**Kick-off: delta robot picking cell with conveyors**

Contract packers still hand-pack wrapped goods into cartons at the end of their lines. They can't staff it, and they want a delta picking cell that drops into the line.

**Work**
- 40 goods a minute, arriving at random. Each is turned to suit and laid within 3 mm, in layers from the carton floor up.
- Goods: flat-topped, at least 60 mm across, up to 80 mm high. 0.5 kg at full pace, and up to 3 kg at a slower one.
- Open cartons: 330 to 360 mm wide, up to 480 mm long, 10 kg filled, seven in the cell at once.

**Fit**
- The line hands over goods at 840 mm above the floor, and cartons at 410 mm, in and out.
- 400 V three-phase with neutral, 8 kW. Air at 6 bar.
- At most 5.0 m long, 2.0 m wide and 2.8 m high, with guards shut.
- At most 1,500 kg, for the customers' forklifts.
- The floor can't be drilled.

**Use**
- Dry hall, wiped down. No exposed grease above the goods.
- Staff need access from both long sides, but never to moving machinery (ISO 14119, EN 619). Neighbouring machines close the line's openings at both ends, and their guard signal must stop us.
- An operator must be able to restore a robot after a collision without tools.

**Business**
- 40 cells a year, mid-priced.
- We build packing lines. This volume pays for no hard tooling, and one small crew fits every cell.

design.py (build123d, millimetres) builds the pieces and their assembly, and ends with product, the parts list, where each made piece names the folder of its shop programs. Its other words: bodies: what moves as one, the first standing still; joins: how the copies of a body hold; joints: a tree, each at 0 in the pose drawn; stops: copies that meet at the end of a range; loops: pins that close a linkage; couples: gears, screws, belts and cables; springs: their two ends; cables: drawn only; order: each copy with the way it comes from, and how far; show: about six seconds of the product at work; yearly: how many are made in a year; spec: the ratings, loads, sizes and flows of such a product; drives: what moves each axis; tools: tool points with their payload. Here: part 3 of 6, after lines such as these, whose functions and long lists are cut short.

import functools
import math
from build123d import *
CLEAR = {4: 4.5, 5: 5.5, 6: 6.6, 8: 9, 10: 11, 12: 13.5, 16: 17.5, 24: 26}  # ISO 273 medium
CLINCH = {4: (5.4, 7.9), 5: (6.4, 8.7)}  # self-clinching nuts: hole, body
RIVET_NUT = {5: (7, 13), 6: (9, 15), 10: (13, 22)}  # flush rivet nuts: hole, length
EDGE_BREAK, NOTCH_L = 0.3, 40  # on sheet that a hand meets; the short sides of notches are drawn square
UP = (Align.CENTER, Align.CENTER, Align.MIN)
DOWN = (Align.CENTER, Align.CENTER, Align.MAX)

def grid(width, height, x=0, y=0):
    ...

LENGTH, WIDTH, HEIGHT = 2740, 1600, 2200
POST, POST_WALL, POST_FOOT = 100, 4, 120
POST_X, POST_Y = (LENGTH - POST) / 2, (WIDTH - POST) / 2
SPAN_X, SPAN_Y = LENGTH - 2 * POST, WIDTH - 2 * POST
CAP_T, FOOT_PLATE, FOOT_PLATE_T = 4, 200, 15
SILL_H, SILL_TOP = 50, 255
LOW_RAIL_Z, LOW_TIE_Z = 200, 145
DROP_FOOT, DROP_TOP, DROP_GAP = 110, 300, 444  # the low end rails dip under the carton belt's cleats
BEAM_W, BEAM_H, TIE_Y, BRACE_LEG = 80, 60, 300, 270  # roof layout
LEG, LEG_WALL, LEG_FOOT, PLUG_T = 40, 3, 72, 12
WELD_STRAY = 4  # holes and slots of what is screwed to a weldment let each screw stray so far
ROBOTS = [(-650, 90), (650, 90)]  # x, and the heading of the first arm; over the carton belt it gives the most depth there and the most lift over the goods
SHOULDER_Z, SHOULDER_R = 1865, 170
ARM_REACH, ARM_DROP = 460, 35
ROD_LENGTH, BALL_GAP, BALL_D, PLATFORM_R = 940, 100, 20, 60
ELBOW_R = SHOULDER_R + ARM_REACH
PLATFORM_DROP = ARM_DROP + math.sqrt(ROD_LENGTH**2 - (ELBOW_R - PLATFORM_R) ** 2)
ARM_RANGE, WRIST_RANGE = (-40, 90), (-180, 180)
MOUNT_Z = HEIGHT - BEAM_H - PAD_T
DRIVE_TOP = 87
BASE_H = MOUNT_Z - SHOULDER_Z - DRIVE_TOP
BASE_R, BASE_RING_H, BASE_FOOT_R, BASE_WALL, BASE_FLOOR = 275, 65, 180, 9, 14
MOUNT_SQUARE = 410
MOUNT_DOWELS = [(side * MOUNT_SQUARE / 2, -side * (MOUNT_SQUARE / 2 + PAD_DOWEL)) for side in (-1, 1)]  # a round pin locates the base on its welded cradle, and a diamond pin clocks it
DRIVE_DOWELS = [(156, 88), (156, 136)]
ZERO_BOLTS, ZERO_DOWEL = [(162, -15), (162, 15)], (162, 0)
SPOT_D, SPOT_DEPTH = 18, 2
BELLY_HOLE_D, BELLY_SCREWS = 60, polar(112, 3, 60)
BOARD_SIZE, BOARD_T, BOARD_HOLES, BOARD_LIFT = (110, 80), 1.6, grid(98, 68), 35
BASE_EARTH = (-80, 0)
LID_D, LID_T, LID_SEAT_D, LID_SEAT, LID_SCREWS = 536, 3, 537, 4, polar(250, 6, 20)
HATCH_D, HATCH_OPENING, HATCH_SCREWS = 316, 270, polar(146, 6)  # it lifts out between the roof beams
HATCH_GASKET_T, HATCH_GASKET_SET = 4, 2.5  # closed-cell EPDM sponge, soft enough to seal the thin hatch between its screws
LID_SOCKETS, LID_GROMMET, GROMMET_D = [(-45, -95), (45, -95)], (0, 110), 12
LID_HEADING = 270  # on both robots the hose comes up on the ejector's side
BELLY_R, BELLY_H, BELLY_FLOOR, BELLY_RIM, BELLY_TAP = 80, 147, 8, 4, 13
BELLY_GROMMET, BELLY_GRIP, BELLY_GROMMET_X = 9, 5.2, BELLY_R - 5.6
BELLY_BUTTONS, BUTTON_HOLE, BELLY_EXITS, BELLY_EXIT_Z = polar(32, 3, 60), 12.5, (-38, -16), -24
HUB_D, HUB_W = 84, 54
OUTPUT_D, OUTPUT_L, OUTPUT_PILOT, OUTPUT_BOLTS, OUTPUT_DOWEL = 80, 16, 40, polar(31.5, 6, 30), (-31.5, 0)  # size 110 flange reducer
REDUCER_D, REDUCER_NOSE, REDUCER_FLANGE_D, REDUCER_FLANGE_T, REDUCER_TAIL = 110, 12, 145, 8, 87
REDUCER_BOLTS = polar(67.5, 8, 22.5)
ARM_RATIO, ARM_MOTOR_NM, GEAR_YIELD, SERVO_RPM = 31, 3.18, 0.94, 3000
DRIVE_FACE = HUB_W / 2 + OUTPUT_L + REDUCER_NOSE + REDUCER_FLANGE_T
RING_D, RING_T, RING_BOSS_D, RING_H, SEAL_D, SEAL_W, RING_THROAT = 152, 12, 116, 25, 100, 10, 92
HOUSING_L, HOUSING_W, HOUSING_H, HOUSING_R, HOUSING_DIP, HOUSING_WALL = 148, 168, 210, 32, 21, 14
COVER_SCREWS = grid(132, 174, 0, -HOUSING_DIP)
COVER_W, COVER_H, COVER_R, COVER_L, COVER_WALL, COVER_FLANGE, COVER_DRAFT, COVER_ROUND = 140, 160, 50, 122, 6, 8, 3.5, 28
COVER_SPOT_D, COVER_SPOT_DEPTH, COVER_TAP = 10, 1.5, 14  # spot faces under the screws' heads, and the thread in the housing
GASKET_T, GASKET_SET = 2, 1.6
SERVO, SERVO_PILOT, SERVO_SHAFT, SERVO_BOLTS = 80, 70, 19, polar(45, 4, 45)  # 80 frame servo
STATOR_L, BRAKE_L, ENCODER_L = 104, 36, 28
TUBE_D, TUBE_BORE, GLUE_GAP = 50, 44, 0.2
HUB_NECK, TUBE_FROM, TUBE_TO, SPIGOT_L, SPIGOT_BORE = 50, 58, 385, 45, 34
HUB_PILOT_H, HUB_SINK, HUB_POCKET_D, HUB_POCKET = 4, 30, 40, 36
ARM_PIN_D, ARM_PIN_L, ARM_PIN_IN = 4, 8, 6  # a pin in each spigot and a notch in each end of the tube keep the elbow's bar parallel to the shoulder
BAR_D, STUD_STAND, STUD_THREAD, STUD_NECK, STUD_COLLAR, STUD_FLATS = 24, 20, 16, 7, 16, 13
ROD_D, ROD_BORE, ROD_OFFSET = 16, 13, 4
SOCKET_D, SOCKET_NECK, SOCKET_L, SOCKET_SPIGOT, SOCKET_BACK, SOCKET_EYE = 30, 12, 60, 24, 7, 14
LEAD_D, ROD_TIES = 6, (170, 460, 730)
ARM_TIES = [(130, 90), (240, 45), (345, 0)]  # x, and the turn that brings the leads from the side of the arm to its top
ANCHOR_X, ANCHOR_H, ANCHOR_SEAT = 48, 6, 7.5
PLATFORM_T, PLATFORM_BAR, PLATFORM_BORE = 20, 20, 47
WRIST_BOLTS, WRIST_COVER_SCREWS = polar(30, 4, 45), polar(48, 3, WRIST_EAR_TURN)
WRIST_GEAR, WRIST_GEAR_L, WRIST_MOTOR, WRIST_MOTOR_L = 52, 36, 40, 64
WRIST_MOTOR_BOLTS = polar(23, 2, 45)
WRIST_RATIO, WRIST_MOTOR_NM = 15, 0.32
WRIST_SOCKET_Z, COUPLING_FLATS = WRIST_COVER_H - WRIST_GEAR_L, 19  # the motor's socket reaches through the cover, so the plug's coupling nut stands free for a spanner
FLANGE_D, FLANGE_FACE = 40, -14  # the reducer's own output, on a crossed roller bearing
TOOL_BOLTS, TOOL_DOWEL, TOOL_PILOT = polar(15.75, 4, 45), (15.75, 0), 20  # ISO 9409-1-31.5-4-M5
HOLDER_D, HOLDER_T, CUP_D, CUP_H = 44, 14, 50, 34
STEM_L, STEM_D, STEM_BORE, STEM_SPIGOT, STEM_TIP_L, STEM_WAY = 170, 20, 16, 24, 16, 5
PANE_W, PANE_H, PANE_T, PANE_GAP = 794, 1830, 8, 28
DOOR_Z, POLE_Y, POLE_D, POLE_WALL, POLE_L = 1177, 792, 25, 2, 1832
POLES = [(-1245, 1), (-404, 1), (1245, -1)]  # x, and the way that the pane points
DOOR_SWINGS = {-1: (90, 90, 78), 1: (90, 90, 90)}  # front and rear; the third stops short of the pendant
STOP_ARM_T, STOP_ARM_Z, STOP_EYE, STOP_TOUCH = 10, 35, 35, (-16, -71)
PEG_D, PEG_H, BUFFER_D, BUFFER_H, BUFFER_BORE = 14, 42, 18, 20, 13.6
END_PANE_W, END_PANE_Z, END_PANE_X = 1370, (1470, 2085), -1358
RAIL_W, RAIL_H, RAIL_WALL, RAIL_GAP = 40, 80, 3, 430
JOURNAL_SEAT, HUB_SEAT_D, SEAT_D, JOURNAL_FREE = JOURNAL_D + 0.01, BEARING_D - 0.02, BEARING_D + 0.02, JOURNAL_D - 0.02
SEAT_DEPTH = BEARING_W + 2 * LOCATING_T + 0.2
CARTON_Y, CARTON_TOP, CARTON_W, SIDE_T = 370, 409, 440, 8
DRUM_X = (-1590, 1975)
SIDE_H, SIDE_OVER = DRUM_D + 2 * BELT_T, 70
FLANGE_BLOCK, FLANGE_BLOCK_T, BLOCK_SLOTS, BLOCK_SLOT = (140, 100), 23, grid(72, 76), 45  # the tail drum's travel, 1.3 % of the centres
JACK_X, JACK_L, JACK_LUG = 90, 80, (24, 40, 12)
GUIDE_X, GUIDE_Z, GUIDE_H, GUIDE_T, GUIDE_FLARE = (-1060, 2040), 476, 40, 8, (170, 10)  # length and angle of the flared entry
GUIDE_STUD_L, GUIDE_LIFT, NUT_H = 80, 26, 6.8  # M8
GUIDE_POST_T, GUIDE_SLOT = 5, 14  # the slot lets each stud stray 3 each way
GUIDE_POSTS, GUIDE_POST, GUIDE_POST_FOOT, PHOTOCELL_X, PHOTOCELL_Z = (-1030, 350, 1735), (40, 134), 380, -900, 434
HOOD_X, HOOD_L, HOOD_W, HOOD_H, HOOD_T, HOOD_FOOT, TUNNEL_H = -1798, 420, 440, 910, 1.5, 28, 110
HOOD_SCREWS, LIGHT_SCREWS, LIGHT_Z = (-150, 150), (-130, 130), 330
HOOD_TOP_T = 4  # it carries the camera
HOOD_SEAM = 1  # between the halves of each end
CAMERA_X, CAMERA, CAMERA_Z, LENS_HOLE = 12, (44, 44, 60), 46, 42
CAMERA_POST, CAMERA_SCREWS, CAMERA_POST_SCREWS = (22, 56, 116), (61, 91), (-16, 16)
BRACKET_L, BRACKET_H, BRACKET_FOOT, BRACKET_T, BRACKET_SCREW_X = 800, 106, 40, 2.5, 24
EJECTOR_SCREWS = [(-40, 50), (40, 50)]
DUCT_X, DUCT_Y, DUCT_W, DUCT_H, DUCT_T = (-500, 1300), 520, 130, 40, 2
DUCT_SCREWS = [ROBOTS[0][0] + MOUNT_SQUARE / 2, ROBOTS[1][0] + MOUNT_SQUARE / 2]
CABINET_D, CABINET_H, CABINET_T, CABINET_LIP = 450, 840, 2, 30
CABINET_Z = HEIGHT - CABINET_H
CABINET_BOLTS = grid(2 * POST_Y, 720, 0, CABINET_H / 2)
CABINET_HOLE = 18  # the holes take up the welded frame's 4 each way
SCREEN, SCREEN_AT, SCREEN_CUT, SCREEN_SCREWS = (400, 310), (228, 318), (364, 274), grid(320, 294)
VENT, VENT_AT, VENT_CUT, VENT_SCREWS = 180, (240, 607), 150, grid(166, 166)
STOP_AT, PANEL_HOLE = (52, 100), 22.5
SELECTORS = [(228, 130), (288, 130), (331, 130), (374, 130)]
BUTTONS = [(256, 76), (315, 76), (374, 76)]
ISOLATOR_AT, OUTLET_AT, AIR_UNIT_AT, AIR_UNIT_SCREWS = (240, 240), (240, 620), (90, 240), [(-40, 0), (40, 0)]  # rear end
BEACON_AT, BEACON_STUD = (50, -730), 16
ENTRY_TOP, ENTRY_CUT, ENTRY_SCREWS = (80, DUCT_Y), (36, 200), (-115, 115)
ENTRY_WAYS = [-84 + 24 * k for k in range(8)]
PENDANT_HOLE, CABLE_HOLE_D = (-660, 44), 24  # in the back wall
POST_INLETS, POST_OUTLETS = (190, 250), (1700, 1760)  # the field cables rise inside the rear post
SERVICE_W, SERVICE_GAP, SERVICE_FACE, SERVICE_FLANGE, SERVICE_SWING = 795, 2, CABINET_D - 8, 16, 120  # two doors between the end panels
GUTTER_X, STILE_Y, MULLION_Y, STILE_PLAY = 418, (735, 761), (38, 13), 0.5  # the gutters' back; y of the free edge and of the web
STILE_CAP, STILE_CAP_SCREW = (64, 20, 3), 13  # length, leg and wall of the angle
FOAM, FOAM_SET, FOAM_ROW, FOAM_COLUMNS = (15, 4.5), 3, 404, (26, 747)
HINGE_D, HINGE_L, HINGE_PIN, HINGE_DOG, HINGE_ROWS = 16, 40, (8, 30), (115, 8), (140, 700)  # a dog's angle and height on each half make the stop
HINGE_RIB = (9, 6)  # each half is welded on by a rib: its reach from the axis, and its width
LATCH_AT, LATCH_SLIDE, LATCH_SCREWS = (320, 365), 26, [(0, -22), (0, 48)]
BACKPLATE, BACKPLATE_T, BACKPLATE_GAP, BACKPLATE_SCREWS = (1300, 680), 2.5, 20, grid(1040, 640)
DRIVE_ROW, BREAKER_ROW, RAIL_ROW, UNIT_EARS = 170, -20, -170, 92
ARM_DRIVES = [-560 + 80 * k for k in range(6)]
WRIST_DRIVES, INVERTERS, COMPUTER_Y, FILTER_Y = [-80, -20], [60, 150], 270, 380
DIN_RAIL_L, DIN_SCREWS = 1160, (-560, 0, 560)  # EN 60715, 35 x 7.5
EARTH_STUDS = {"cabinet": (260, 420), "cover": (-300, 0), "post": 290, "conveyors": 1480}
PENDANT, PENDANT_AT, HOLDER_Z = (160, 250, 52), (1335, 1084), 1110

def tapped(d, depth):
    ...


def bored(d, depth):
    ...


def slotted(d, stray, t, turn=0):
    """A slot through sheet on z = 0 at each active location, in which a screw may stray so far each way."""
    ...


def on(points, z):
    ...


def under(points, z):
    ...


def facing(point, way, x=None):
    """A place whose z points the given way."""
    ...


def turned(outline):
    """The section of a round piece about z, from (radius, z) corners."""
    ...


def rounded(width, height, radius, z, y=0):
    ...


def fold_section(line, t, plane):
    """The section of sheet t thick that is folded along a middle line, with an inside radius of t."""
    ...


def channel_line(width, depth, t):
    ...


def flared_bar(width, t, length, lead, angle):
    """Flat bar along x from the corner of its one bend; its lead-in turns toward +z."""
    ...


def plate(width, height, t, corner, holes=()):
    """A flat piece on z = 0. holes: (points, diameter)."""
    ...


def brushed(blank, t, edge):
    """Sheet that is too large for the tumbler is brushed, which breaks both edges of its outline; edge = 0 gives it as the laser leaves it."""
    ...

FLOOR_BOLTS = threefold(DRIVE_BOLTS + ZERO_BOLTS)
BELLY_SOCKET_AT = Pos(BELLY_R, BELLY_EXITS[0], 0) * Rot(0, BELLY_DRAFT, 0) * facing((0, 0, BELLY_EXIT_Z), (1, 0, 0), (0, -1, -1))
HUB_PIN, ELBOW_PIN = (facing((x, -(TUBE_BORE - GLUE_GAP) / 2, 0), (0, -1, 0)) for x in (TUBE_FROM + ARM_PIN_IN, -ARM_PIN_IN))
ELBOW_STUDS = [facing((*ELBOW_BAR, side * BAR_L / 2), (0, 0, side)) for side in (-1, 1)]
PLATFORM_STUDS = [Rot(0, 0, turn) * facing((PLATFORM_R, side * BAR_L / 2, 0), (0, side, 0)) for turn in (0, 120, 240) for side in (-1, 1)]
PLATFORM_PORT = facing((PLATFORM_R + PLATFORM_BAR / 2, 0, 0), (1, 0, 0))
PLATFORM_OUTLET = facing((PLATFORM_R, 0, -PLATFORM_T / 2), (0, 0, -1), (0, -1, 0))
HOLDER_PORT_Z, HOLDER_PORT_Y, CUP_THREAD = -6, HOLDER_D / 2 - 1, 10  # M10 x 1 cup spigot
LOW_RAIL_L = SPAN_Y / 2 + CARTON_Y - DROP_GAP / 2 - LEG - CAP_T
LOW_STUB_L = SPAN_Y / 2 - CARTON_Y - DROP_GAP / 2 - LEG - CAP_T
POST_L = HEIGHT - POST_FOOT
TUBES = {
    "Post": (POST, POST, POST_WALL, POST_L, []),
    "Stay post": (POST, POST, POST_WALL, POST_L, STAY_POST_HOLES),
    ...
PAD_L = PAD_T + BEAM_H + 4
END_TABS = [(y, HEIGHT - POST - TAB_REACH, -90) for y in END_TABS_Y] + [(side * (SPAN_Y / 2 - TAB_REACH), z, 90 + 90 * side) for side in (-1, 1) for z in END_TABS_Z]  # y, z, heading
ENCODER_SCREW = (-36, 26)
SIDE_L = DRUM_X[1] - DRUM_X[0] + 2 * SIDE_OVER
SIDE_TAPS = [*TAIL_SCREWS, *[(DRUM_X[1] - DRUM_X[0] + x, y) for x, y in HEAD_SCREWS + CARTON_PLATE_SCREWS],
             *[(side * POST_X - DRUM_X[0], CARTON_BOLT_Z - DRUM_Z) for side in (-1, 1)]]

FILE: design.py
def make_side_plate(edge=EDGE_BREAK):
    """The origin is the tail drum's axis."""
    run = DRUM_X[1] - DRUM_X[0]
    with BuildPart() as side:
        with BuildSketch():
            with Locations((run / 2, 0)):
                RectangleRounded(SIDE_L, SIDE_H, 6)
            with Locations((-SIDE_OVER / 2 - 4, 0), (run + SIDE_OVER / 2 + 4, 0)):
                SlotCenterToCenter(SIDE_OVER + 20, 32, mode=Mode.SUBTRACT)
            with Locations(*SIDE_TAPS):
                Circle(4, mode=Mode.SUBTRACT)
        extrude(amount=SIDE_T)
    return brushed(side.part, SIDE_T, edge)


def make_flange_block():
    with BuildPart() as block:
        extrude(rounded(*FLANGE_BLOCK, 8, 0), amount=FLANGE_BLOCK_T)
        with under([(0, 0)], 0):
            bored(SEAT_D, SEAT_DEPTH)
            bored(40, FLANGE_BLOCK_T)
            Cone(SEAT_D / 2 - 0.1, SEAT_D / 2 + 0.6, 0.7, align=DOWN, mode=Mode.SUBTRACT)
        with BuildSketch():
            with Locations(*BLOCK_SLOTS):
                SlotCenterToCenter(BLOCK_SLOT, CLEAR[8])
        extrude(amount=FLANGE_BLOCK_T, mode=Mode.SUBTRACT)
        with on(FLANGE_BLOCK_TAPS, FLANGE_BLOCK_T):
            bored(8, FLANGE_BLOCK_T)
    return block.part


FLANGE_BLOCK_TAPS = [(-math.hypot(*ENCODER_SCREW), 0)]


def make_jack_lug():
    return plate(JACK_LUG[0], JACK_LUG[1], JACK_LUG[2], 2, [([(-2, 0)], 8)])


def make_carton_guide():
    return flared_bar(GUIDE_H, GUIDE_T, GUIDE_X[1] - GUIDE_X[0], *GUIDE_FLARE)


def make_guide_stud():
    with BuildPart() as stud:
        Cylinder(4, GUIDE_STUD_L, align=UP)
        chamfer(stud.edges().sort_by(Axis.Z)[-1], 0.6)
    return stud.part


def make_guide_post():
    width, height = GUIDE_POST
    with BuildPart() as post:
        with BuildSketch():
            with Locations((0, height / 2)):
                RectangleRounded(width, height, 3)
            with Locations((0, (GUIDE_Z + GUIDE_LIFT + PHOTOCELL_Z) / 2 - GUIDE_POST_FOOT)):
                SlotCenterToCenter(GUIDE_Z + GUIDE_LIFT - PHOTOCELL_Z, CLEAR[8], rotation=90, mode=Mode.SUBTRACT)
            with Locations((0, GUIDE_Z + GUIDE_LIFT / 2 - GUIDE_POST_FOOT - 2)):
                SlotCenterToCenter(GUIDE_LIFT + 4, GUIDE_SLOT, rotation=90, mode=Mode.SUBTRACT)
        extrude(amount=GUIDE_POST_T)
    return post.part


def make_photocell():  # it looks through its post's slot, out of the cleats' way
    with BuildPart() as cell:
        Box(22, 40, 12, align=UP)
        with under([(0, 13)], 0):
            bored(6, 1)
        with under([(0, 0)], 0):
            bored(6, 9)
    return cell.part


# Camera hood

HOOD_SIDE_LINE = [(HOOD_FOOT, HOOD_T / 2), (-HOOD_T / 2, HOOD_T / 2), (-HOOD_T / 2, HOOD_H - HOOD_TOP_T)]
HOOD_SCREW_Y = (RAIL_GAP + RAIL_W - HOOD_W) / 2


def make_hood_side(edge=EDGE_BREAK):
    with BuildPart() as side:
        extrude(fold_section(HOOD_SIDE_LINE, HOOD_T, Plane.YZ), amount=HOOD_L / 2, both=True)
        with on([(x, HOOD_SCREW_Y) for x in HOOD_SCREWS], HOOD_T):
            bored(CLEAR[5], HOOD_T)
        with Locations(*[facing((x, 0, LIGHT_Z), (0, 1, 0)) for x in LIGHT_SCREWS]):
            bored(CLEAR[4], HOOD_T)
    return brushed(side.part, HOOD_T, edge)


HOOD_HALF = (HOOD_W - 2 * HOOD_T - HOOD_SEAM) / 2


def make_hood_end(edge=EDGE_BREAK):
    return brushed(plate(HOOD_HALF, HOOD_H - HOOD_TOP_T - TUNNEL_H, HOOD_T, 0), HOOD_T, edge)


CAMERA_POST_X = CAMERA_X + (CAMERA[0] + CAMERA_POST[0]) / 2
HOOD_LEAD_HOLE, HOOD_GROMMET = (150, 170), 16


def make_hood_top(edge=EDGE_BREAK):
    blank = plate(HOOD_L, HOOD_W, HOOD_TOP_T, 0, [([(CAMERA_X, 0)], LENS_HOLE), ([(CAMERA_POST_X, y) for y in CAMERA_POST_SCREWS], CLEAR[6]), ([HOOD_LEAD_HOLE], HOOD_GROMMET)])
    return brushed(blank, HOOD_TOP_T, edge)


def make_camera_post():
    thick, width, height = CAMERA_POST
    with BuildPart() as post:
        Box(thick, width, height, align=UP)
        with under([(0, y) for y in CAMERA_POST_SCREWS], 0):
            tapped(6, 14)
        with Locations(*[facing((thick / 2, 0, z), (1, 0, 0)) for z in CAMERA_SCREWS]):
            bored(8, 8)
            bored(CLEAR[4], thick)
    return post.part


def make_camera():
    with BuildPart() as camera:
        extrude(rounded(CAMERA[0], CAMERA[1], 3, 0), amount=CAMERA[2])
        with under([(0, 0)], 0):
            bored(25.4, 5)  # C-mount
        with Locations((0, 0, CAMERA[2])):
            bored(8, 6)
        with Locations(*[facing((CAMERA[0] / 2, 0, z - CAMERA_Z), (1, 0, 0)) for z in CAMERA_SCREWS]):
            bored(4, 8)
    return camera.part


def make_lens():
    with BuildPart() as lens:
        revolve(turned([(0, 4), (12.7, 4), (12.7, 0), (19, 0), (19, -14), (16, -14), (16, -30), (18, -30), (18, -52), (14, -52), (14, -49), (0, -49)]), Axis.Z)
    return lens.part


def make_camera_lamp():
    with BuildPart() as lamp:
        revolve(turned([(0, -5), (4, -5), (4, 0), (6, 0), (6, 6), (4, 8), (4, 70), (0, 72)]), Axis.Z)
    return lamp.part


def make_light_bar():
    with BuildPart() as light:
        Box(320, 34, 22, align=UP)
        chamfer(light.edges().filter_by(Axis.X).group_by(Axis.Z)[-1], 8)
        with under([(x, 0) for x in LIGHT_SCREWS], 0):
            bored(4, 9)
    return light.part


# Roof fittings

BRACKET_LINE = [(BRACKET_FOOT, BRACKET_T / 2), (BRACKET_T / 2, BRACKET_T / 2), (BRACKET_T / 2, BRACKET_H)]


def make_valve_bracket(edge=EDGE_BREAK):
    with BuildPart() as bracket:
        extrude(fold_section(BRACKET_LINE, BRACKET_T, Plane.XZ), amount=BRACKET_L / 2, both=True)
        with on([(BRACKET_SCREW_X, y) for y in (-TIE_Y, TIE_Y)], 0):
            slotted(6, WELD_STRAY, BRACKET_T, 90)
        with Locations(*[facing((BRACKET_T, y, z), (1, 0, 0)) for y, z in EJECTOR_SCREWS]):
            bored(CLEAR[4], BRACKET_T)
    return brushed(bracket.part, BRACKET_T, edge)


def make_ejector():
    with BuildPart() as ejector:
        Box(110, 44, 22, align=UP)
        with Locations((10, 30, 0)):
            Box(50, 16, 20, align=UP)
        with Locations(facing((55, 0, 11), (1, 0, 0)), facing((-55, 0, 11), (-1, 0, 0))):
            Cylinder(7, 16, align=UP)
        with on([(y, 0) for y, _ in EJECTOR_SCREWS], 22):
            bored(CLEAR[4], 22)
    return ejector.part


def make_cable_duct(edge=EDGE_BREAK):
    with BuildPart() as duct:
        extrude(fold_section(channel_line(DUCT_W, DUCT_H, DUCT_T), DUCT_T, Plane.YZ), amount=(DUCT_X[1] - DUCT_X[0]) / 2, both=True)
        with on([(x - sum(DUCT_X) / 2, 0) for x in DUCT_SCREWS], 0):
            slotted(6, WELD_STRAY, DUCT_T)
    return brushed(duct.part, DUCT_T, edge)


# Cabinet

SHELL_D, SHELL_L = SERVICE_FACE - CABINET_T - FOAM_SET, WIDTH - 2 * CABINET_T
SHELL_LINE = [(SHELL_D - CABINET_T / 2, CABINET_LIP), (SHELL_D - CABINET_T / 2, CABINET_T / 2), (CABINET_T / 2, CABINET_T / 2), (CABINET_T / 2, CABINET_H - CABINET_T / 2),
              (SHELL_D - CABINET_T / 2, CABINET_H - CABINET_T / 2), (SHELL_D - CABINET_T / 2, CABINET_H - CABINET_LIP)]
SHELL_NUTS = [facing((ENTRY_TOP[0], ENTRY_TOP[1] + y, CABINET_H), (0, 0, 1)) for y in ENTRY_SCREWS]


def make_cabinet_shell():
    with BuildPart() as shell:
        extrude(fold_section(SHELL_LINE, CABINET_T, Plane.XZ), amount=SHELL_L / 2, both=True)
        for points, d in ((CABINET_BOLTS, CABINET_HOLE), ([PENDANT_HOLE], CABLE_HOLE_D), ([(POST_Y, z - CABINET_Z) for z in POST_OUTLETS], CABLE_HOLE_D + 12)):
            with Locations(*[facing((CABINET_T, y, z), (1, 0, 0)) for y, z in points]):
                bored(d, CABINET_T)
        with Locations(*SHELL_NUTS):
            bored(CLINCH[5][0], CABINET_T)
        with on([BEACON_AT], CABINET_H):
            bored(BEACON_STUD + 0.5, CABINET_T)
        with Locations((*ENTRY_TOP, CABINET_H)):
            Box(*ENTRY_CUT, CABINET_T, align=DOWN, mode=Mode.SUBTRACT)
    return shell.part


def cabinet_end(windows, holes, screws_of_units=()):
    with BuildPart() as end:
        with BuildSketch():
            RectangleRounded(CABINET_D, CABINET_H, 2 * CABINET_T, align=Align.MIN)
            for middle, size, screws in windows:
                with Locations(middle):
                    RectangleRounded(*size, 3, mode=Mode.SUBTRACT)
                    with Locations(*screws):
                        Circle(CLEAR[4] / 2, mode=Mode.SUBTRACT)
            with Locations(*holes):
                Circle(PANEL_HOLE / 2, mode=Mode.SUBTRACT)  # IEC 60947-5-1, 22 mm
            for point in screws_of_units:
                with Locations(point):
                    Circle(CLEAR[4] / 2, mode=Mode.SUBTRACT)
        extrude(amount=CABINET_T)
    return end.part


def make_operator_panel(edge=EDGE_BREAK):
    blank = cabinet_end([(SCREEN_AT, SCREEN_CUT, SCREEN_SCREWS), (VENT_AT, (VENT_CUT, VENT_CUT), VENT_SCREWS)], [STOP_AT, *SELECTORS, *BUTTONS])
    return brushed(blank, CABINET_T, edge)


def make_rear_panel(edge=EDGE_BREAK):
    blank = cabinet_end([(OUTLET_AT, (VENT_CUT, VENT_CUT), VENT_SCREWS)], [ISOLATOR_AT], [Vector(AIR_UNIT_AT) + point for point in AIR_UNIT_SCREWS])
    return brushed(blank, CABINET_T, edge)


STILE_L, STILE_FACE, STILE_BACK = CABINET_H - 2 * (CABINET_LIP + STILE_PLAY), SHELL_D - CABINET_T / 2 - GUTTER_X, CABINET_T / 2
MULLION_SCREWS = [(0, end * (CABINET_H / 2 - CABINET_LIP + STILE_CAP[2] - STILE_CAP_SCREW)) for end in (-1, 1)]
FOAM_L, UPRIGHT_FOAM_L = FOAM_COLUMNS[1] - FOAM_COLUMNS[0] + FOAM[0], 2 * FOAM_ROW - FOAM[0]


def gutter_side(edge, web):
    return [(edge, STILE_FACE), (web, STILE_FACE), (web, STILE_BACK)]


def make_cabinet_stile():  # z = 0 is the gutter's back; it stiffens the end panel 30 behind the hinges
    with BuildPart() as stile:
        extrude(fold_section([*gutter_side(*STILE_Y), (SHELL_L / 2, STILE_BACK)], CABINET_T, Plane.XZ), amount=STILE_L / 2, both=True)
    return stile.part


def make_cabinet_mullion():  # it is screwed in after the backplate
    side = gutter_side(*MULLION_Y)
    with BuildPart() as mullion:
        extrude(fold_section([*side, *[(-x, z) for x, z in side[::-1]]], CABINET_T, Plane.XZ), amount=STILE_L / 2, both=True)
        with on(MULLION_SCREWS, 0):
            slotted(5, 1, CABINET_T, 90)
    return mullion.part


STILE_CAP_HOLE = facing((0, STILE_CAP_SCREW, 0), (0, 0, -1))


def make_stile_cap():
    length, leg, wall = STILE_CAP
    with BuildPart() as cap:
        with BuildSketch(Plane.YZ):
            Polygon((0, 0), (leg, 0), (leg, wall), (wall, wall), (wall, leg), (0, leg), align=None)
        extrude(amount=length / 2, both=True)
        with Locations(STILE_CAP_HOLE):
            bored(5, wall)
    return cap.part


SERVICE_LINE = channel_line(SERVICE_W, SERVICE_FLANGE, CABINET_T)
LATCHES = [facing((LATCH_AT[0], side * LATCH_AT[1], 0), (0, 0, -1), (side, 0, 0)) for side in (-1, 1)]  # y points away from the lip that the cam takes

def make_service_cover(edge=EDGE_BREAK):  # z points into the cabinet, and x away from the hinges
    with BuildPart() as cover:
        extrude(fold_section(SERVICE_LINE, CABINET_T, Plane.XZ), amount=CABINET_H / 2 - CABINET_LIP - 8, both=True)
        Box(SERVICE_W - 4 * CABINET_T, CABINET_H - 4 * CABINET_T, CABINET_T, align=UP)
        with BuildSketch(*map(Plane, LATCHES)):
            SlotCenterPoint((0, LATCH_SLIDE / 2), (0, 0), 23)
            with Locations(*LATCH_SCREWS):
                Circle(CLINCH[5][0] / 2)
        extrude(amount=-CABINET_T, mode=Mode.SUBTRACT)
    return brushed(cover.part, CABINET_T, edge)


def hinge_half(bottom, rib, dog):
    """A knuckle, with the headings of its rib and its dog."""
    (angle, height), bore = HINGE_DOG, HINGE_PIN[0] / 2 + 0.05
    with BuildPart() as half:
        with Locations(Pos(0, 0, bottom) * Rot(0, 0, rib)):
            Cylinder(HINGE_D / 2, HINGE_L, align=UP)
            Box(*HINGE_RIB, HINGE_L, align=(Align.MIN, Align.CENTER, Align.MIN))
        with BuildSketch(Plane.XZ.rotated((0, 0, dog - angle / 2))):
            Polygon((bore, 0), (HINGE_D / 2, 0), (HINGE_D / 2, height), (bore, height), align=None)
        revolve(axis=Axis.Z, revolution_arc=angle)
    return half.part


def make_hinge_pin():
    with BuildPart() as half:
        add(hinge_half(-HINGE_L, 0, 0))
        Cylinder(HINGE_PIN[0] / 2, HINGE_PIN[1], align=UP)
    return half.part


def hinge_socket(side):
    with BuildPart() as half:
        add(hinge_half(HINGE_DOG[1], 180, side * (90 - HINGE_DOG[0] - SERVICE_SWING)))
        with Locations((0, 0, HINGE_DOG[1])):
            Cylinder(HINGE_PIN[0] / 2 + 0.05, HINGE_PIN[1], align=UP, mode=Mode.SUBTRACT)
    return half.part


LATCH_GRIP = SERVICE_FACE - SHELL_D + CABINET_T


def make_latch_case():
    with BuildPart() as case:
        extrude(rounded(36, 92, 8, 0, LATCH_SLIDE / 2), amount=4)
        Cylinder(11, LATCH_GRIP - 0.1, align=DOWN)
        Hole(5.05)
        with on(LATCH_SCREWS, 4):
            bored(CLEAR[5], 4)
    return case.part


def make_latch_cam():
    with BuildPart() as cam:
        revolve(turned([(0, -LATCH_GRIP), (5, -LATCH_GRIP), (5, 4.1), (11, 4.1), (11, 9), (0, 9)]), Axis.Z)
        extrude(rounded(8, 30, 3, 9), amount=16)
        with BuildSketch(Plane.XY.offset(-LATCH_GRIP)):
            SlotCenterPoint((0, -LATCH_SLIDE / 2), (0, 0), 18)
        extrude(amount=-3)
    return cam.part


def make_air_unit():  # z = 0 is the rear panel's outside, y up
    with BuildPart() as unit:
        Box(110, 44, 54, align=UP)
        for x, y, d, length in ((-28, -22, 40, 86), (-28, 22, 32, 38)):
            with Locations(facing((x, y, 30), (0, y, 0))):
                Cylinder(d / 2, length, align=UP)
        with Locations((-28, 0, 54)):
            Cylinder(20, 18, align=UP)
        with under(AIR_UNIT_SCREWS, 0):
            bored(4, 8)
    return unit.part


SCREWED_UNITS = [*ARM_DRIVES, *WRIST_DRIVES, *INVERTERS, COMPUTER_Y, FILTER_Y]
UNIT_SCREWS = [(y, DRIVE_ROW + side * UNIT_EARS) for y in SCREWED_UNITS for side in (-1, 1)]
RAIL_SCREWS = [(y, row) for row in (RAIL_ROW, BREAKER_ROW) for y in DIN_SCREWS]


def make_backplate():
    return plate(*BACKPLATE, BACKPLATE_T, 4, [(BACKPLATE_SCREWS, CLEAR[6]), (UNIT_SCREWS + RAIL_SCREWS, CLINCH[4][0])])


def screwed_unit(width, depth, fins):
    """A drive, computer or filter with two ears and a row of plugs on its front."""
    with BuildPart() as unit:
        Box(width, 2 * UNIT_EARS + 16, 3, align=UP)
        Box(width, 2 * UNIT_EARS - 20, depth, align=UP)
        with Locations((-width / 2, 0, 40)):
            with Locations(*[(0, 0, 12 * k) for k in range(fins)] or [(0, 0, 0)]):
                Box(12, 2 * UNIT_EARS, 6, mode=Mode.SUBTRACT)
        with on([(0, y) for y in (-55, 0, 55)], depth):
            Box(20, 36, 10, align=UP)
        with on([(0, -UNIT_EARS), (0, UNIT_EARS)], 3):
            bored(CLEAR[4], 3)
    return unit.part


def make_din_rail():
    with BuildPart() as rail:
        with BuildSketch(Plane.YZ):
            half = [(13.5, 0), (13.5, 6.5), (17.5, 6.5), (17.5, 7.5), (12.5, 7.5), (12.5, 1)]
            Polygon(*half, *[(-y, z) for y, z in half[::-1]], align=None)
        extrude(amount=DIN_RAIL_L / 2, both=True)
        with on([(y, 0) for y in DIN_SCREWS], 1):
            bored(CLEAR[4], 1)
    return rail.part


def din_unit(width, height, depth):
    """A unit whose spring foot grips the rail; z = 0 is the rail's top."""
    with BuildPart() as unit:
        with Locations((0, 0, -4)):
            Box(width, height, depth - 14, align=UP)
        Box(width, 45, depth, align=UP)
        Box(width, 35, 1, align=DOWN, mode=Mode.SUBTRACT)
        Box(width, 34, 4, align=DOWN, mode=Mode.SUBTRACT)
    return unit.part


def make_screen():
    with BuildPart() as screen:
        extrude(rounded(*SCREEN, 5, 0), amount=12)
        extrude(rounded(SCREEN[0] - 56, SCREEN[1] - 50, 1, 12), amount=-1.5, mode=Mode.SUBTRACT)
        Box(SCREEN_CUT[0] - 4, SCREEN_CUT[1] - 4, 44, align=DOWN)
        with under(SCREEN_SCREWS, 0):
            bored(4, 8)
    return screen.part


def louvre(depth):
    with BuildPart() as grille:
        extrude(rounded(VENT, VENT, 6, 0), amount=14, taper=10)
        Box(VENT_CUT - 4, VENT_CUT - 4, depth, align=DOWN)
        with Locations((0, 0, 4)):
            bored(136, depth + 4)
        with Locations((0, 0, 14)):
            with GridLocations(0, 12, 1, 12):
                Box(124, 6, 10.5, align=DOWN, mode=Mode.SUBTRACT)
        with under(VENT_SCREWS, 0):
            bored(4, 8)
    return grille.part


def operator(outline):
    """The head of a 22 mm control, with its threaded barrel."""
    with BuildPart() as head:
        revolve(turned([(0, -18), (11, -18), (11, 0), *outline]), Axis.Z)
    return head.part


def make_stop_button():
    with BuildPart() as button:
        add(operator([(11, 1.5), (17, 1.5), (17, 16), (31, 16), (31, 26), (26, 32), (0, 35)]))
    return button.part


def make_push_button():
    return operator([(15, 0), (15, 9), (13, 11), (12, 11), (12, 14), (0, 14)])


def make_selector():
    with BuildPart() as selector:
        add(operator([(15, 0), (15, 11), (0, 11)]))
        extrude(rounded(9, 30, 3, 11), amount=14)
    return selector.part


def make_isolator():
    with BuildPart() as isolator:
        add(operator([(32, 0), (32, 10), (22, 12), (0, 12)]))
        extrude(rounded(14, 58, 5, 12), amount=22)
    return isolator.part


def switch_body(width, height):
    with BuildPart() as block:
        Box(width, height, 46, align=UP)
        with under([(0, 0)], 0):
            bored(22, 18)
    return block.part


BEACON_LEAN = -30


def make_beacon():
    with BuildPart() as beacon:
        Cylinder(BEACON_STUD / 2, 16, align=DOWN)
        Cylinder(15, 4, align=UP)
        Cylinder(11, 45, align=UP)
        with Locations((BEACON_LEAN / 2, 0, 55)):
            Cylinder(19, 70, rotation=(0, 90, 0))
        with Locations((BEACON_LEAN, 0, 60)):
            Cylinder(10, 70, align=UP)
        with Locations((BEACON_LEAN, 0, 124)):
            Cone(20, 25, 44, align=UP)
    return beacon.part


def make_beacon_lens():
    with BuildPart() as lens:
        Cylinder(27, 84, align=UP)
        fillet(lens.edges().group_by(Axis.Z)[-1], 4)
        Cylinder(24, 80, align=UP, mode=Mode.SUBTRACT)
    return lens.part


def make_cable_entry():
    with BuildPart() as entry:
        extrude(rounded(ENTRY_CUT[0] + 20, 2 * ENTRY_SCREWS[1] + 20, 8, 0), amount=10)
        with on([(0, y) for y in ENTRY_WAYS], 10):
            bored(16, 10)
        with on([(0, y) for y in ENTRY_SCREWS], 10):
            bored(CLEAR[5], 10)
    return entry.part


HOOK_T, HOOK_W, HOOK_TIP, HOOK_H, HOOK_GAP = 2, 60, 40, 30, 14
HOOK_LINE = [(HOOK_T / 2, -50), (HOOK_T / 2, 0), (HOOK_GAP + HOOK_T / 2, 0), (HOOK_GAP + HOOK_T / 2, HOOK_H)]
PENDANT_BACK, PENDANT_FACE = HOOK_GAP + HOOK_T + 0.5, 5


def make_pendant_hook():
    with BuildPart() as hook:
        extrude(fold_section(HOOK_LINE, HOOK_T, Plane.XZ), amount=HOOK_W / 2, both=True)
        with BuildSketch(Plane.YZ.offset(HOOK_GAP)):
            Polygon((HOOK_W / 2, 8), (HOOK_W / 2, HOOK_H), (HOOK_TIP / 2, HOOK_H), align=None)
            mirror(about=Plane.YZ)
        extrude(amount=HOOK_T, mode=Mode.SUBTRACT)
    return hook.part


def pendant_outline():
    width, height, _ = PENDANT
    with BuildSketch() as outline:
        with BuildLine():
            Polyline((width / 2 - 14, height / 2), (-width / 2, height / 2), (-width / 2, -height / 2), (width / 2 - 14, -height / 2))
            ThreePointArc((width / 2 - 14, -height / 2), (width / 2 + 16, 0), (width / 2 - 14, height / 2))
        make_face()
        fillet(outline.vertices(), 16)
    return outline.sketch


def make_pendant_face():
    with BuildPart() as face:
        extrude(pendant_outline(), amount=-PENDANT_FACE)
        fillet(face.edges().group_by(Axis.Z)[-1], 3)
        extrude(rounded(132, 184, 3, 0, -18).moved(Pos(-8, 0)), amount=-2, mode=Mode.SUBTRACT)
    return face.part


def make_pendant():
    """z = 0 is its back; the loop there has a funnel that finds the hook's tapered tongue."""
    _, height, depth = PENDANT
    with BuildPart() as pendant:
        extrude(pendant_outline(), amount=depth - PENDANT_FACE)
        top = HOLDER_Z + HOOK_H - PENDANT_AT[1]
        with Locations((POST_X - PENDANT_AT[0], top - 6, 0)):
            Box(HOOK_W + 16, 28, 12, align=DOWN)
        for drop, width, gap in ((0, HOOK_TIP + 1, HOOK_T + 1), (20, HOOK_W + 6, 9)):
            with BuildSketch(Plane.XZ.offset(drop - top)):
                with Locations((POST_X - PENDANT_AT[0], -gap / 2)):
                    Rectangle(width, gap)
        loft(mode=Mode.SUBTRACT)
        with Locations((POST_X - PENDANT_AT[0], -height / 2 + 30, 0)):
            Box(40, 16, PENDANT_BACK, align=DOWN)
    return pendant.part


def make_pendant_stop():
    with BuildPart() as button:
        revolve(turned([(0, 0), (9, 0), (9, 10), (14, 10), (14, 17), (10, 20), (0, 21)]), Axis.Z)
    return button.part


def make_pendant_key():
    with BuildPart() as key:
        Cylinder(12, 8, align=UP)
        Box(22, 3, 24, align=UP)
    return key.part


# Where each copy stands
# Screws and studs of the robots, their pads and the drives go in with threadlocker, and the machined faces between reducer, seal ring,
# housing, base, lid and belly cover are set in liquid gasket; neither is drawn or listed as a join

X, Y, Z = Vector(1, 0, 0), Vector(0, 1, 0), Vector(0, 0, 1)
FLIP, SIDES = Rot(180, 0, 0), (-1, 1)
places = {}


def place(name, *spots):
    """Adds copies of a piece, and gives their names."""
    known = places.setdefault(name, [])
    known.extend(spots)
    return [f"{name}-{k + 1}" for k in range(len(known) - len(spots), len(known))]


def spots(frame, points, z=0, down=False):
    return [frame * Pos(x, y, z) * Rot(180 * down, 0, 0) for x, y in points]


def spot_of(copy):
    name, _, number = copy.rpartition("-")
    return places[name][int(number) - 1]


def at(frame, x=0, y=0, z=0):
    return [round(v, 3) for v in (frame * Pos(x, y, z)).position]


def way(frame, x=0, y=0, z=1):
    return [round(v, 5) for v in ((frame * Pos(x, y, z)).position - frame.position).normalized()]


def put(copies, towards, travel):
    return [{"put": list(copies), "from": list(towards), "travel": travel}]


def fit(copies, travel=60, sign=1):
    """Steps that bring each copy in along its own z."""
    by_way = {}
    for copy in copies:
        by_way.setdefault(tuple(way(spot_of(copy), z=sign)), []).append(copy)
    return [step for towards, alike in by_way.items() for step in put(alike, towards, travel)]


def group(name, steps, towards, travel):
    return [{"group": name, "steps": steps}, *put([f"@{name}"], towards, travel)]


bodies, joins, joints, stops, loops, couples, springs, drives, tools, cables, order = {"frame": []}, [], [], [], [], [], [], [], [], [], []
leads = {}  # where the cables end: name, then place


def join(kind, firsts, seconds):
    """Joins copies in pairs; a single copy is joined to each of the others."""
    count = max(len(firsts), len(seconds))
    joins.extend([firsts[k * len(firsts) // count], seconds[k * len(seconds) // count], kind] for k in range(count))


def hinge(name, parent, frame, limits=None, **more):
    joints.append({"name": name, "type": "hinge", "on": parent, "moves": name, "at": at(frame), "axis": way(frame), **({"range": list(limits)} if limits else {}), **more})


def door_frame(x, heading, side, z):
    """At a door's pole: x runs along the shut pane, and y outward."""
    return facing((x, side * POLE_Y, z), (0, 0, heading * side), (heading, 0, 0))


DOORS = [(f"{row} door {k}", x, heading, side, swing) for side, row in ((-1, "front"), (1, "rear")) for k, ((x, heading), swing) in enumerate(zip(POLES, DOOR_SWINGS[side]), 1)]


def stop_peg_place(x, heading, side, swing):
    return Pos(*at(door_frame(x, heading, side, SILL_TOP) * Rot(0, 0, swing), STOP_TOUCH[0] + BUFFER_D / 2, STOP_TOUCH[1]))


def rivet_nuts(tubes):
    """Sets a rivet nut in each hole that these tubes have for one; gives the steps."""
    nuts = []
    for tube in tubes:
        for spot, hole in TUBES[tube.rpartition("-")[0]][4]:
            for d in (d for d, (size, _) in RIVET_NUT.items() if size == hole):
                nuts += place(f"Rivet nut M{d}", spot_of(tube) * spot)
                join("crimp", nuts[-1:], [tube])
    return fit(nuts, 30)


def weld_lock_nuts(name, plates, t):
    """A self-locking nut on each plate, inside its tube, takes the levelling foot and keeps it set; gives the steps that bring both up."""
    steps = []
    for copy in plates:
        lock = place(name, spot_of(copy) * Pos(0, 0, t))
        join("weld", lock, [copy])
        steps += group(copy.lower(), put([copy], Z, 10) + put(lock, Z, 20), -Z, 40)
    return steps


def earth_stud(name, copy, spot):
    """A stud welded to a steel piece and left bare in coating; gives its step."""
    stud, leads[f"{name} earth"] = place("Earth stud", spot), spot
    join("weld", stud, [copy])
    return fit(stud, 20)


def lay_frame():
    corners = [(a * POST_X, b * POST_Y) for a in SIDES for b in SIDES]
    plates = place("Foot plate", *[Pos(x, y, POST_FOOT - FOOT_PLATE_T) for x, y in corners])
    upright = [facing((x, y, POST_FOOT + POST_L / 2), (x, 0, 0), Z) for x, y in corners]
    posts = place("Stay post", upright[0]) + place("Post", upright[1]) + place("Cabinet post", upright[2]) + place("Cable post", upright[3])
    caps = place("Tube cap", *[Pos(x, y, HEIGHT) for x, y in corners])
    top, sill, across = HEIGHT - POST / 2, SILL_TOP - SILL_H / 2, Rot(0, 0, 90)
    rails = place("Front rail", Pos(0, -POST_Y, top)) + place("Rear rail", Pos(0, POST_Y, top) * FLIP)
    sills = place("Front sill", Pos(0, -POST_Y, sill)) + place("Rear sill", Pos(0, POST_Y, sill) * FLIP)
    cross = place("Cross rail", *[Pos(x, 0, top) * across for x in (-POST_X, 0, POST_X)])
    lows = [copy for a, piece in zip(SIDES, ("Low rail", "Outfeed rail")) for copy in place(piece, Pos(a * POST_X, (LOW_RAIL_L - SPAN_Y) / 2, LOW_RAIL_Z) * across)]
    stubs = place("Low stub", *[Pos(a * POST_X, (SPAN_Y - LOW_STUB_L) / 2, LOW_RAIL_Z) * across for a in SIDES])
    ends = place("Tube cap", *[facing((a * POST_X, CARTON_Y + b * (DROP_GAP / 2 + LEG), LOW_RAIL_Z), (0, b, 0), X) for a in SIDES for b in SIDES])
    drops = place("Drop post", *[facing((a * POST_X, CARTON_Y + b * (DROP_GAP + LEG) / 2, (DROP_FOOT + DROP_TOP) / 2), X, Z) for a in SIDES for b in SIDES])
    low_ties = place("Low tie", *[Pos(a * POST_X, CARTON_Y, LOW_TIE_Z) * across for a in SIDES])
    roof = HEIGHT - BEAM_H / 2
    beams = place("Robot beam", *[Pos(x + a * MOUNT_SQUARE / 2, 0, roof) * across for x, _ in ROBOTS for a in SIDES])
    ties = place("Tie beam", *[Pos(x, b * TIE_Y, roof) for x, _ in ROBOTS for b in SIDES])
    pads = place("Robot pad", *[Pos(x + a * MOUNT_SQUARE / 2, b * MOUNT_SQUARE / 2, MOUNT_Z) * Rot(0, 0, 90 - 90 * a) for x, _ in ROBOTS for a in SIDES for b in SIDES])
    nooks = [(-SPAN_X / 2, -1), (-POST / 2, 1), (POST / 2, -1), (SPAN_X / 2, 1)]
    braces = place("Corner brace", *[facing((x - a * BRACE_LEG / 2, b * (SPAN_Y - BRACE_LEG) / 2, roof), Z, (b, -a, 0)) for x, a in nooks for b in SIDES])
    guard = facing((END_PANE_X, 0, 0), X, Y)
    tabs = place("Pane tab", *[guard * Pos(y, z, PANE_T) * Rot(0, 0, heading) for y, z, heading in END_TABS])
    hook = place("Pendant hook", facing((POST_X, -WIDTH / 2, HOLDER_Z), Z, -Y))
    pegs = place("Stop peg", *[stop_peg_place(*door) for _, *door in DOORS])
    feet = place("Frame foot", *[Pos(x, y) for x, y in corners])
    join("weld", posts * 2, plates + caps)
    join("weld", rails * 2 + sills * 2, posts * 2)
    join("weld", cross[::2], posts)
    join("weld", cross[1:2], rails)
    join("weld", [lows[0], stubs[0], lows[1], stubs[1]] * 2, posts + ends)
    join("weld", drops, ends)
    join("weld", low_ties, drops)
    join("weld", beams, rails * 4)
    join("weld", ties, beams[:2] * 2 + beams[2:] * 2)
    join("weld", beams, pads)
    join("weld", sills, pegs)
    join("weld", braces * 2, rails * 4 + [cross[k] for k in (0, 0, 1, 1, 1, 1, 2, 2)])
    join("weld", tabs + hook, cross[:1] * 2 + posts[:1] * 2 + posts[1:2] * 2 + posts[2:3])
    order.extend(put(posts, Z, 100) + weld_lock_nuts("Frame foot nut", plates, FOOT_PLATE_T) + put(sills, Z, 100) + put(lows + stubs, Z, 150))
    order.extend(fit(ends, 30, -1) + put(drops, Z, 250) + put(low_ties, Z, 250) + put(rails, Z, 150) + put(cross, Z, 150) + put(caps, Z, 30))
    for k in range(len(ROBOTS)):
        order.extend(group(f"cradle {k + 1}", put(beams[2 * k:2 * k + 2], Z, 10) + put(ties[2 * k:2 * k + 2], Z, 100) + put(pads[4 * k:4 * k + 4], -Z, 120), Z, 120))
    order.extend(put(braces, Z, 100) + put(tabs, -X, 80) + put(hook, -Y, 40) + put(pegs, Z, 30))
    order.extend(earth_stud("post", posts[3], facing((LENGTH / 2, POST_Y, EARTH_STUDS["post"]), X)) + rivet_nuts(posts + rails + sills + beams + ties) + put(feet, -Z, 80))
    grommets = place("Post grommet", *[facing((LENGTH / 2 - POST_WALL, POST_Y, z), X) for z in POST_INLETS + POST_OUTLETS])
    join("snap", grommets, posts[3:])
    order.extend(fit(grommets, 20))


def lay_drive(name, limb):
    """One shoulder drive with its upper arm; gives the steps that build it."""
    axis = limb * facing((SHOULDER_R, 0, 0), Y, -X)
    face, arm = axis * Pos(0, 0, DRIVE_FACE), limb * facing((SHOULDER_R, 0, 0), -Y, X)
    ring_at, flange, rim = face * Pos(0, 0, -REDUCER_FLANGE_T) * FLIP, face * Pos(0, 0, REDUCER_TAIL), face * Pos(0, 0, HOUSING_L)
    housing, case, output, sun = (place(piece, face) for piece in ("Drive housing", "Reducer case", "Reducer output", "Reducer sun"))
    seal_ring, seal = place("Seal ring", ring_at), place("Shoulder seal", ring_at * Pos(0, 0, RING_H - 0.4) * FLIP)
    ring_screws = place("Ring screw", *spots(ring_at, REDUCER_BOLTS, RING_T))
    motor, rotor = place("Arm motor", flange), place("Arm rotor", flange)
    brake, encoder = place("Arm brake", flange * Pos(0, 0, STATOR_L)), place("Arm encoder", flange * Pos(0, 0, STATOR_L + BRAKE_L))
    motor_screws = place("Motor screw", *spots(flange, SERVO_BOLTS, 8))
    gasket, cover = place("Cover gasket", rim), place("Motor cover", rim * Pos(0, 0, GASKET_SET))
    cover_screws = place("Cover screw", *spots(rim, COVER_SCREWS, GASKET_SET + COVER_FLANGE - COVER_SPOT_DEPTH))
    dowels = place("Drive dowel", *spots(limb, DRIVE_DOWELS, DRIVE_TOP - 10))
    nose = arm * Pos(TUBE_TO, 0, 0)
    hub, tube, elbow = place("Arm hub", arm), place("Arm tube", arm * facing((TUBE_FROM, 0, 0), X, -Y)), place("Elbow", nose)
    pins = place("Arm pin", *[spot * Pos(0, 0, (TUBE_D - TUBE_BORE + GLUE_GAP) / 2 - ARM_PIN_L) for spot in (arm * HUB_PIN, nose * ELBOW_PIN)])
    studs = place("Ball stud", *[nose * spot * Pos(0, 0, STUD_STAND) for spot in ELBOW_STUDS])
    hub_dowel = place("Hub dowel", arm * Pos(*OUTPUT_DOWEL, -HUB_W / 2) * FLIP)
    hub_screws = place("Hub screw", *spots(arm, OUTPUT_BOLTS, HUB_W / 2 - HUB_SINK))
    bodies[f"arm {name}"], bodies[f"rotor {name}"] = output + hub + tube + elbow + pins + studs + hub_dowel + hub_screws, rotor + sun
    join("glue", tube, hub + elbow)
    join("press", seal + hub_dowel + dowels + pins, seal_ring + hub + housing * 2 + hub + elbow)
    hinge(f"arm {name}", "frame", axis, ARM_RANGE)
    hinge(f"rotor {name}", "frame", axis)
    couples.append({"follows": f"rotor {name}", "drive": f"arm {name}", "ratio": ARM_RATIO, "between": sun + output, "unit": True})
    rated = ARM_MOTOR_NM * ARM_RATIO * GEAR_YIELD
    drives.append({"joint": f"arm {name}", "by": motor + rotor, "rated": round(rated), "peak": round(3 * rated), "speed": round(6 * SERVO_RPM / ARM_RATIO), "brake": True})
    front, back = way(axis, z=-1), way(axis)
    upper_arm = (put(tube, Z, 10) + group(f"hub {name}", put(hub, Z, 10) + fit(pins[:1], 20) + put(hub_dowel, back, 20), way(arm, -1, 0, 0), 60)
                 + group(f"elbow {name}", put(elbow, Z, 10) + fit(pins[1:], 20) + fit(studs, 30), way(arm, 1, 0, 0), 60))
    steps = (put(housing, Z, 10) + put(case + output + sun, front, 120) + group(f"seal {name}", put(seal_ring, Z, 10) + put(seal, front, 20), front, 40) + fit(ring_screws)
             + put(motor + rotor + brake + encoder, back, 120) + fit(motor_screws, 170) + fit(gasket, 130) + fit(cover, 130) + fit(cover_screws) + fit(dowels, 20)
             + group(f"upper arm {name}", upper_arm, front, 30) + fit(hub_screws))
    return steps


def rod_frame(limb, side):
    """z runs down the rod from the elbow; x points away from the robot's middle."""
    down = Vector(PLATFORM_R - ELBOW_R, 0, ARM_DROP - PLATFORM_DROP)
    return limb * facing((ELBOW_R, side * (BALL_GAP / 2 + ROD_OFFSET), -ARM_DROP), down, down.cross(Y))


def lay_rod(name, limb, side):
    """One rod from its elbow ball to its platform ball; gives the steps that build it, and its anchors."""
    top, low, out = Vector(ELBOW_R, side * BALL_GAP / 2, -ARM_DROP), Vector(PLATFORM_R, side * BALL_GAP / 2, -PLATFORM_DROP), Y * side
    ends = [limb * facing(top + out * ROD_OFFSET, top - low, out), limb * facing(low + out * ROD_OFFSET, low - top, out)]
    rod, sockets = place("Rod", ends[0] * Pos(0, 0, SOCKET_L - ROD_LENGTH)), place("Socket", *ends)
    liners = place("Liner", *[limb * facing(ball, out) for ball in (top, low)])
    anchors = place("Spring anchor", *[end * facing((-ANCHOR_SEAT, 0, -ANCHOR_X), -X, Z) for end in ends])
    bodies[name] = rod + sockets + liners + anchors
    join("glue", rod, sockets)
    join("press", sockets, liners)
    return put(rod, Z, 10) + fit(sockets, 40) + fit(liners, 20, -1) + fit(anchors, 20), anchors


WRIST_PLUG_AT, HOLDER_PORT = Pos(0, 0, WRIST_GEAR_L + WRIST_SOCKET_Z), facing((0, HOLDER_PORT_Y, HOLDER_PORT_Z), Y, -X)


def lay_platform(number, deck):
    top, face = deck * Pos(0, 0, PLATFORM_T / 2), deck * Pos(0, 0, FLANGE_FACE)
    platform, nipple = place("Platform", deck), place("Hose nipple", deck * PLATFORM_PORT)
    case, shaft, sun = (place(piece, top) for piece in ("Wrist reducer", "Wrist shaft", "Wrist sun"))
    motor, rotor = (place(piece, top * Pos(0, 0, WRIST_GEAR_L)) for piece in ("Wrist motor", "Wrist rotor"))
    case_screws = place("Wrist screw", *spots(top, WRIST_BOLTS, 6))
    motor_screws = place("Wrist screw", *spots(top, WRIST_MOTOR_BOLTS, WRIST_GEAR_L + 5))
    cover, cover_screws = place("Wrist cover", top), place("Wrist screw", *spots(top, WRIST_COVER_SCREWS, 4))
    plug = place("Wrist plug", top * WRIST_PLUG_AT)
    studs = place("Ball stud", *[deck * spot * Pos(0, 0, STUD_STAND) for spot in PLATFORM_STUDS])
    holder, holder_screws = place("Stem holder", face), place("Tool screw", *spots(face, TOOL_BOLTS, 6 - HOLDER_T, True))
    cup, elbows = place("Suction cup", face * Pos(0, 0, -HOLDER_T - STEM_L)), place("Hose elbow", deck * PLATFORM_OUTLET, face * HOLDER_PORT)
    pin = place("Tool dowel", face * Pos(*TOOL_DOWEL))
    body, wrist, spinning = f"platform {number}", f"wrist {number}", f"wrist rotor {number}"
    bodies[body] = platform + nipple + case + motor + case_screws + motor_screws + cover + cover_screws + plug + studs + elbows[:1]
    bodies[wrist], bodies[spinning] = shaft + holder + holder_screws + cup + elbows[1:] + pin, rotor + sun
    join("press", pin, holder)
    hinge(wrist, body, deck, WRIST_RANGE)
    hinge(spinning, body, deck)
    couples.append({"follows": spinning, "drive": wrist, "ratio": WRIST_RATIO, "between": sun + shaft, "unit": True})
    rated = WRIST_MOTOR_NM * WRIST_RATIO * 0.9
    drives.append({"joint": wrist, "by": motor + rotor, "rated": round(rated, 1), "peak": round(3 * rated, 1), "speed": round(6 * SERVO_RPM / WRIST_RATIO), "brake": False})
    tools.append({"on": cup[0], "at": at(face, z=-HOLDER_T - STEM_L - CUP_H), "payload_kg": 3})
    leads[body] = (deck, *map(spot_of, plug + elbows))
    tube, tip = (place(piece, face * Pos(0, 0, STEM_TIP_L - HOLDER_T - STEM_L)) for piece in ("Stem tube", "Stem tip"))
    bodies[wrist] += tube + tip
    join("glue", tube, holder + tip)
    gripper = put(holder, Z, 10) + fit(pin + elbows[1:], 20) + put(tube, -Z, 40) + put(tip, -Z, 40)
    return (put(platform, Z, 10) + fit(nipple + elbows[:1], 20) + fit(studs, 30) + put(case + shaft + sun, Z, 70) + fit(case_screws) + put(motor + rotor, Z, 30) + fit(motor_screws, 80)
            + fit(cover, 120) + fit(cover_screws) + fit(plug, 20) + group(f"gripper {number}", gripper, -Z, 20) + fit(holder_screws, 20) + put(cup, -Z, 20))

def lay_robot(number, x, heading, cable_arm):
    robot = Pos(x, 0, SHOULDER_Z) * Rot(0, 0, heading)
    limbs = {f"{number}{letter}": robot * Rot(0, 0, 120 * k) for k, letter in enumerate("ABC")}
    floor, turn = robot * Pos(0, 0, DRIVE_TOP), Rot(0, 0, 120 * cable_arm)
    lid_at = Pos(x, 0, MOUNT_Z - LID_SEAT) * Rot(0, 0, LID_HEADING)
    base, (locating, clocking) = place("Robot base", floor), MOUNT_DOWELS
    dowels = place("Drive dowel", floor * Pos(*locating, BASE_H - 10)) + place("Base dowel", floor * facing((*clocking, BASE_H), Z, Vector(clocking) - Vector(locating)))
    join("press", dowels, base)
    steps = put(base, Z, 10) + fit(dowels, 20)
    for name, limb in limbs.items():
        block, pin = place("Zero block", limb * facing((0, 0, 0), -Y, X)), place("Drive dowel", limb * Pos(*ZERO_DOWEL, DRIVE_TOP - 10))
        join("press", pin, block)
        steps += group(f"zero block {name}", put(block, Z, 10) + fit(pin, 20), -Z, 30) + group(f"drive {name}", lay_drive(name, limb), -Z, 300)
    steps += fit(place("Drive bolt", *spots(floor, FLOOR_BOLTS, BASE_FLOOR - SPOT_DEPTH)), 200)
    cover, eyelet = place("Belly cover", floor * turn), place("Belly grommet", floor * turn * facing((BELLY_GROMMET_X, BELLY_EXITS[1], BELLY_EXIT_Z), X))
    socket = floor * turn * BELLY_SOCKET_AT
    leads[f"belly {number}"] = (socket, socket * Pos(0, 0, 3))
    join("snap", eyelet, cover)
    belly = put(cover, Z, 10) + fit(eyelet, 20) + fit(place("Wrist socket", socket), 20) + fit(place("Wrist plug", leads[f"belly {number}"][1]), 20)
    belly += fit(place("Release button", *spots(floor, BELLY_BUTTONS, -BELLY_H, True)), 40)
    belly += fit(place("Button nut", *spots(floor, BELLY_BUTTONS, BELLY_FLOOR - BELLY_H)), 160)
    steps += group(f"belly {number}", belly, -Z, 250) + fit(place("Belly screw", *spots(floor, BELLY_SCREWS, BASE_FLOOR)), 200)
    steps += fit(place("Board standoff", *spots(floor, BOARD_HOLES, BASE_FLOOR)), 200) + fit(place("Brake board", floor * Pos(0, 0, BASE_FLOOR + BOARD_LIFT)), 150)
    steps += fit(place("Board screw", *spots(floor, BOARD_HOLES, BASE_FLOOR + BOARD_LIFT + BOARD_T)), 150)
    steps += fit(place("Earth lug", floor * Pos(*BASE_EARTH, BASE_FLOOR)), 180) + fit(place("Unit screw", floor * Pos(*BASE_EARTH, BASE_FLOOR + 1.5)), 180)
    lid, nuts = place("Base lid", lid_at), place("Clinch nut", *spots(lid_at, HATCH_SCREWS, 0, True))
    join("press", nuts, lid)
    steps += group(f"lid {number}", put(lid, Z, 10) + fit(nuts, 10), Z, 50) + fit(place("Lid screw", *spots(lid_at, LID_SCREWS, LID_T)))
    hatch_at = lid_at * Pos(0, 0, LID_T + HATCH_GASKET_SET)
    hatch, grommet = place("Base hatch", hatch_at), place("Grommet", hatch_at * Pos(*LID_GROMMET))
    join("snap", grommet, hatch)
    on_hatch, plugs = put(hatch, Z, 10) + fit(grommet, 20), []
    for point, (socket, lock, plug) in zip(LID_SOCKETS, (("Trunk socket", "Socket nut", "Trunk plug"), ("Signal socket", "Signal nut", "Signal plug"))):
        on_hatch += fit(place(socket, *spots(hatch_at, [point], LID_T)), 40) + fit(place(lock, *spots(hatch_at, [point], 0, True)), 40)
        plugs += place(plug, *spots(hatch_at, [point], LID_T))
    gasket = place("Hatch gasket", lid_at * Pos(0, 0, LID_T - (HATCH_GASKET_T - HATCH_GASKET_SET) / 2))  # lid and hatch press into it alike
    steps += fit(gasket, 20) + group(f"hatch {number}", on_hatch, Z, 50) + fit(place("Lid screw", *spots(hatch_at, HATCH_SCREWS, LID_T)))
    order.extend(group(f"robot {number}", steps, -Z, 400))
    order.extend(fit(place("Mounting bolt", *spots(Pos(x, 0, MOUNT_Z), grid(MOUNT_SQUARE, MOUNT_SQUARE), PAD_L)), 130))
    order.extend(fit(plugs, 150))
    deck = robot * Pos(0, 0, -PLATFORM_DROP)
    for name, limb in limbs.items():
        eyes = {}
        for side, letter in zip(SIDES, "LR"):
            rod, first = f"rod {name}{letter}", f"platform {number}" not in bodies
            steps, eyes[rod] = lay_rod(rod, limb, side)
            order.extend(group(rod, steps, way(limb, 0, side, 0), BALL_D))
            elbow, ball, out = at(limb, ELBOW_R, side * BALL_GAP / 2, -ARM_DROP), at(limb, PLATFORM_R, side * BALL_GAP / 2, -PLATFORM_DROP), way(limb, 0, side, 0)
            joints.append({"name": rod, "type": "ball", "on": f"arm {name}", "moves": rod, "at": elbow, "axis": out, "range": BALL_RANGE})
            if first:
                joints.append({"name": f"platform {number}", "type": "ball", "on": rod, "moves": f"platform {number}", "at": ball, "axis": out, "range": BALL_RANGE})
                order.extend(group(f"platform {number}", lay_platform(number, deck * turn), way(limb, 0, -side, 0), BALL_D))
            else:
                loops.append({"between": [rod, f"platform {number}"], "type": "ball", "at": ball, "axis": out})
        left, right = eyes
        for a, b in zip(map(spot_of, eyes[left]), map(spot_of, eyes[right])):
            spring = place("Rod spring", a * Pos(0, 0, ANCHOR_H))
            bodies[left] += spring
            springs.append({"copy": spring[0], "from": [left, at(a, z=ANCHOR_H)], "to": [right, at(b, z=ANCHOR_H)]})
            order.extend(put(spring, way(a, 0, 1, 0), 30))
    name, limb = list(limbs.items())[cable_arm]
    tied = {f"arm {name}": place("Arm tie", *[limb * facing((SHOULDER_R + x, 0, 0), X, Y) * Rot(0, 0, twist) for x, twist in ARM_TIES])}
    for side, letter in zip(SIDES, "LR"):
        tied[f"rod {name}{letter}"] = place("Rod tie", *[rod_frame(limb, side) * Pos(0, 0, z) for z in ROD_TIES])
    for body, ties in tied.items():
        join("tie", ties, [copy for copy in bodies[body] if copy.startswith(("Arm tube-", "Rod-"))])
        bodies[body] += ties
        order.append({"put": ties, "in_place": "tied"})
    stand = Pos(x, 0, HEIGHT)
    order.extend(fit(place("Valve bracket", stand)) + fit(place("Sheet screw", *spots(stand, [(BRACKET_SCREW_X, -TIE_Y), (BRACKET_SCREW_X, TIE_Y)], BRACKET_T))))
    ejector = stand * facing((BRACKET_T, 0, EJECTOR_SCREWS[0][1]), X, Y)
    order.extend(fit(place("Ejector", ejector), 30) + fit(place("Ejector screw", *spots(ejector, [(y, 0) for y, _ in EJECTOR_SCREWS], 22))))
    order.extend(fit(place("Ejector nut", *spots(ejector, [(y, 0) for y, _ in EJECTOR_SCREWS], -BRACKET_T, True)), 20))
    leads[f"robot {number}"] = (robot, limbs, ejector, cable_arm)


BALL_RANGE = {"tilt": [-52, 52], "lean": [-52, 52], "turn": [-120, 120]}  # the working envelope tilts the balls 36 degrees
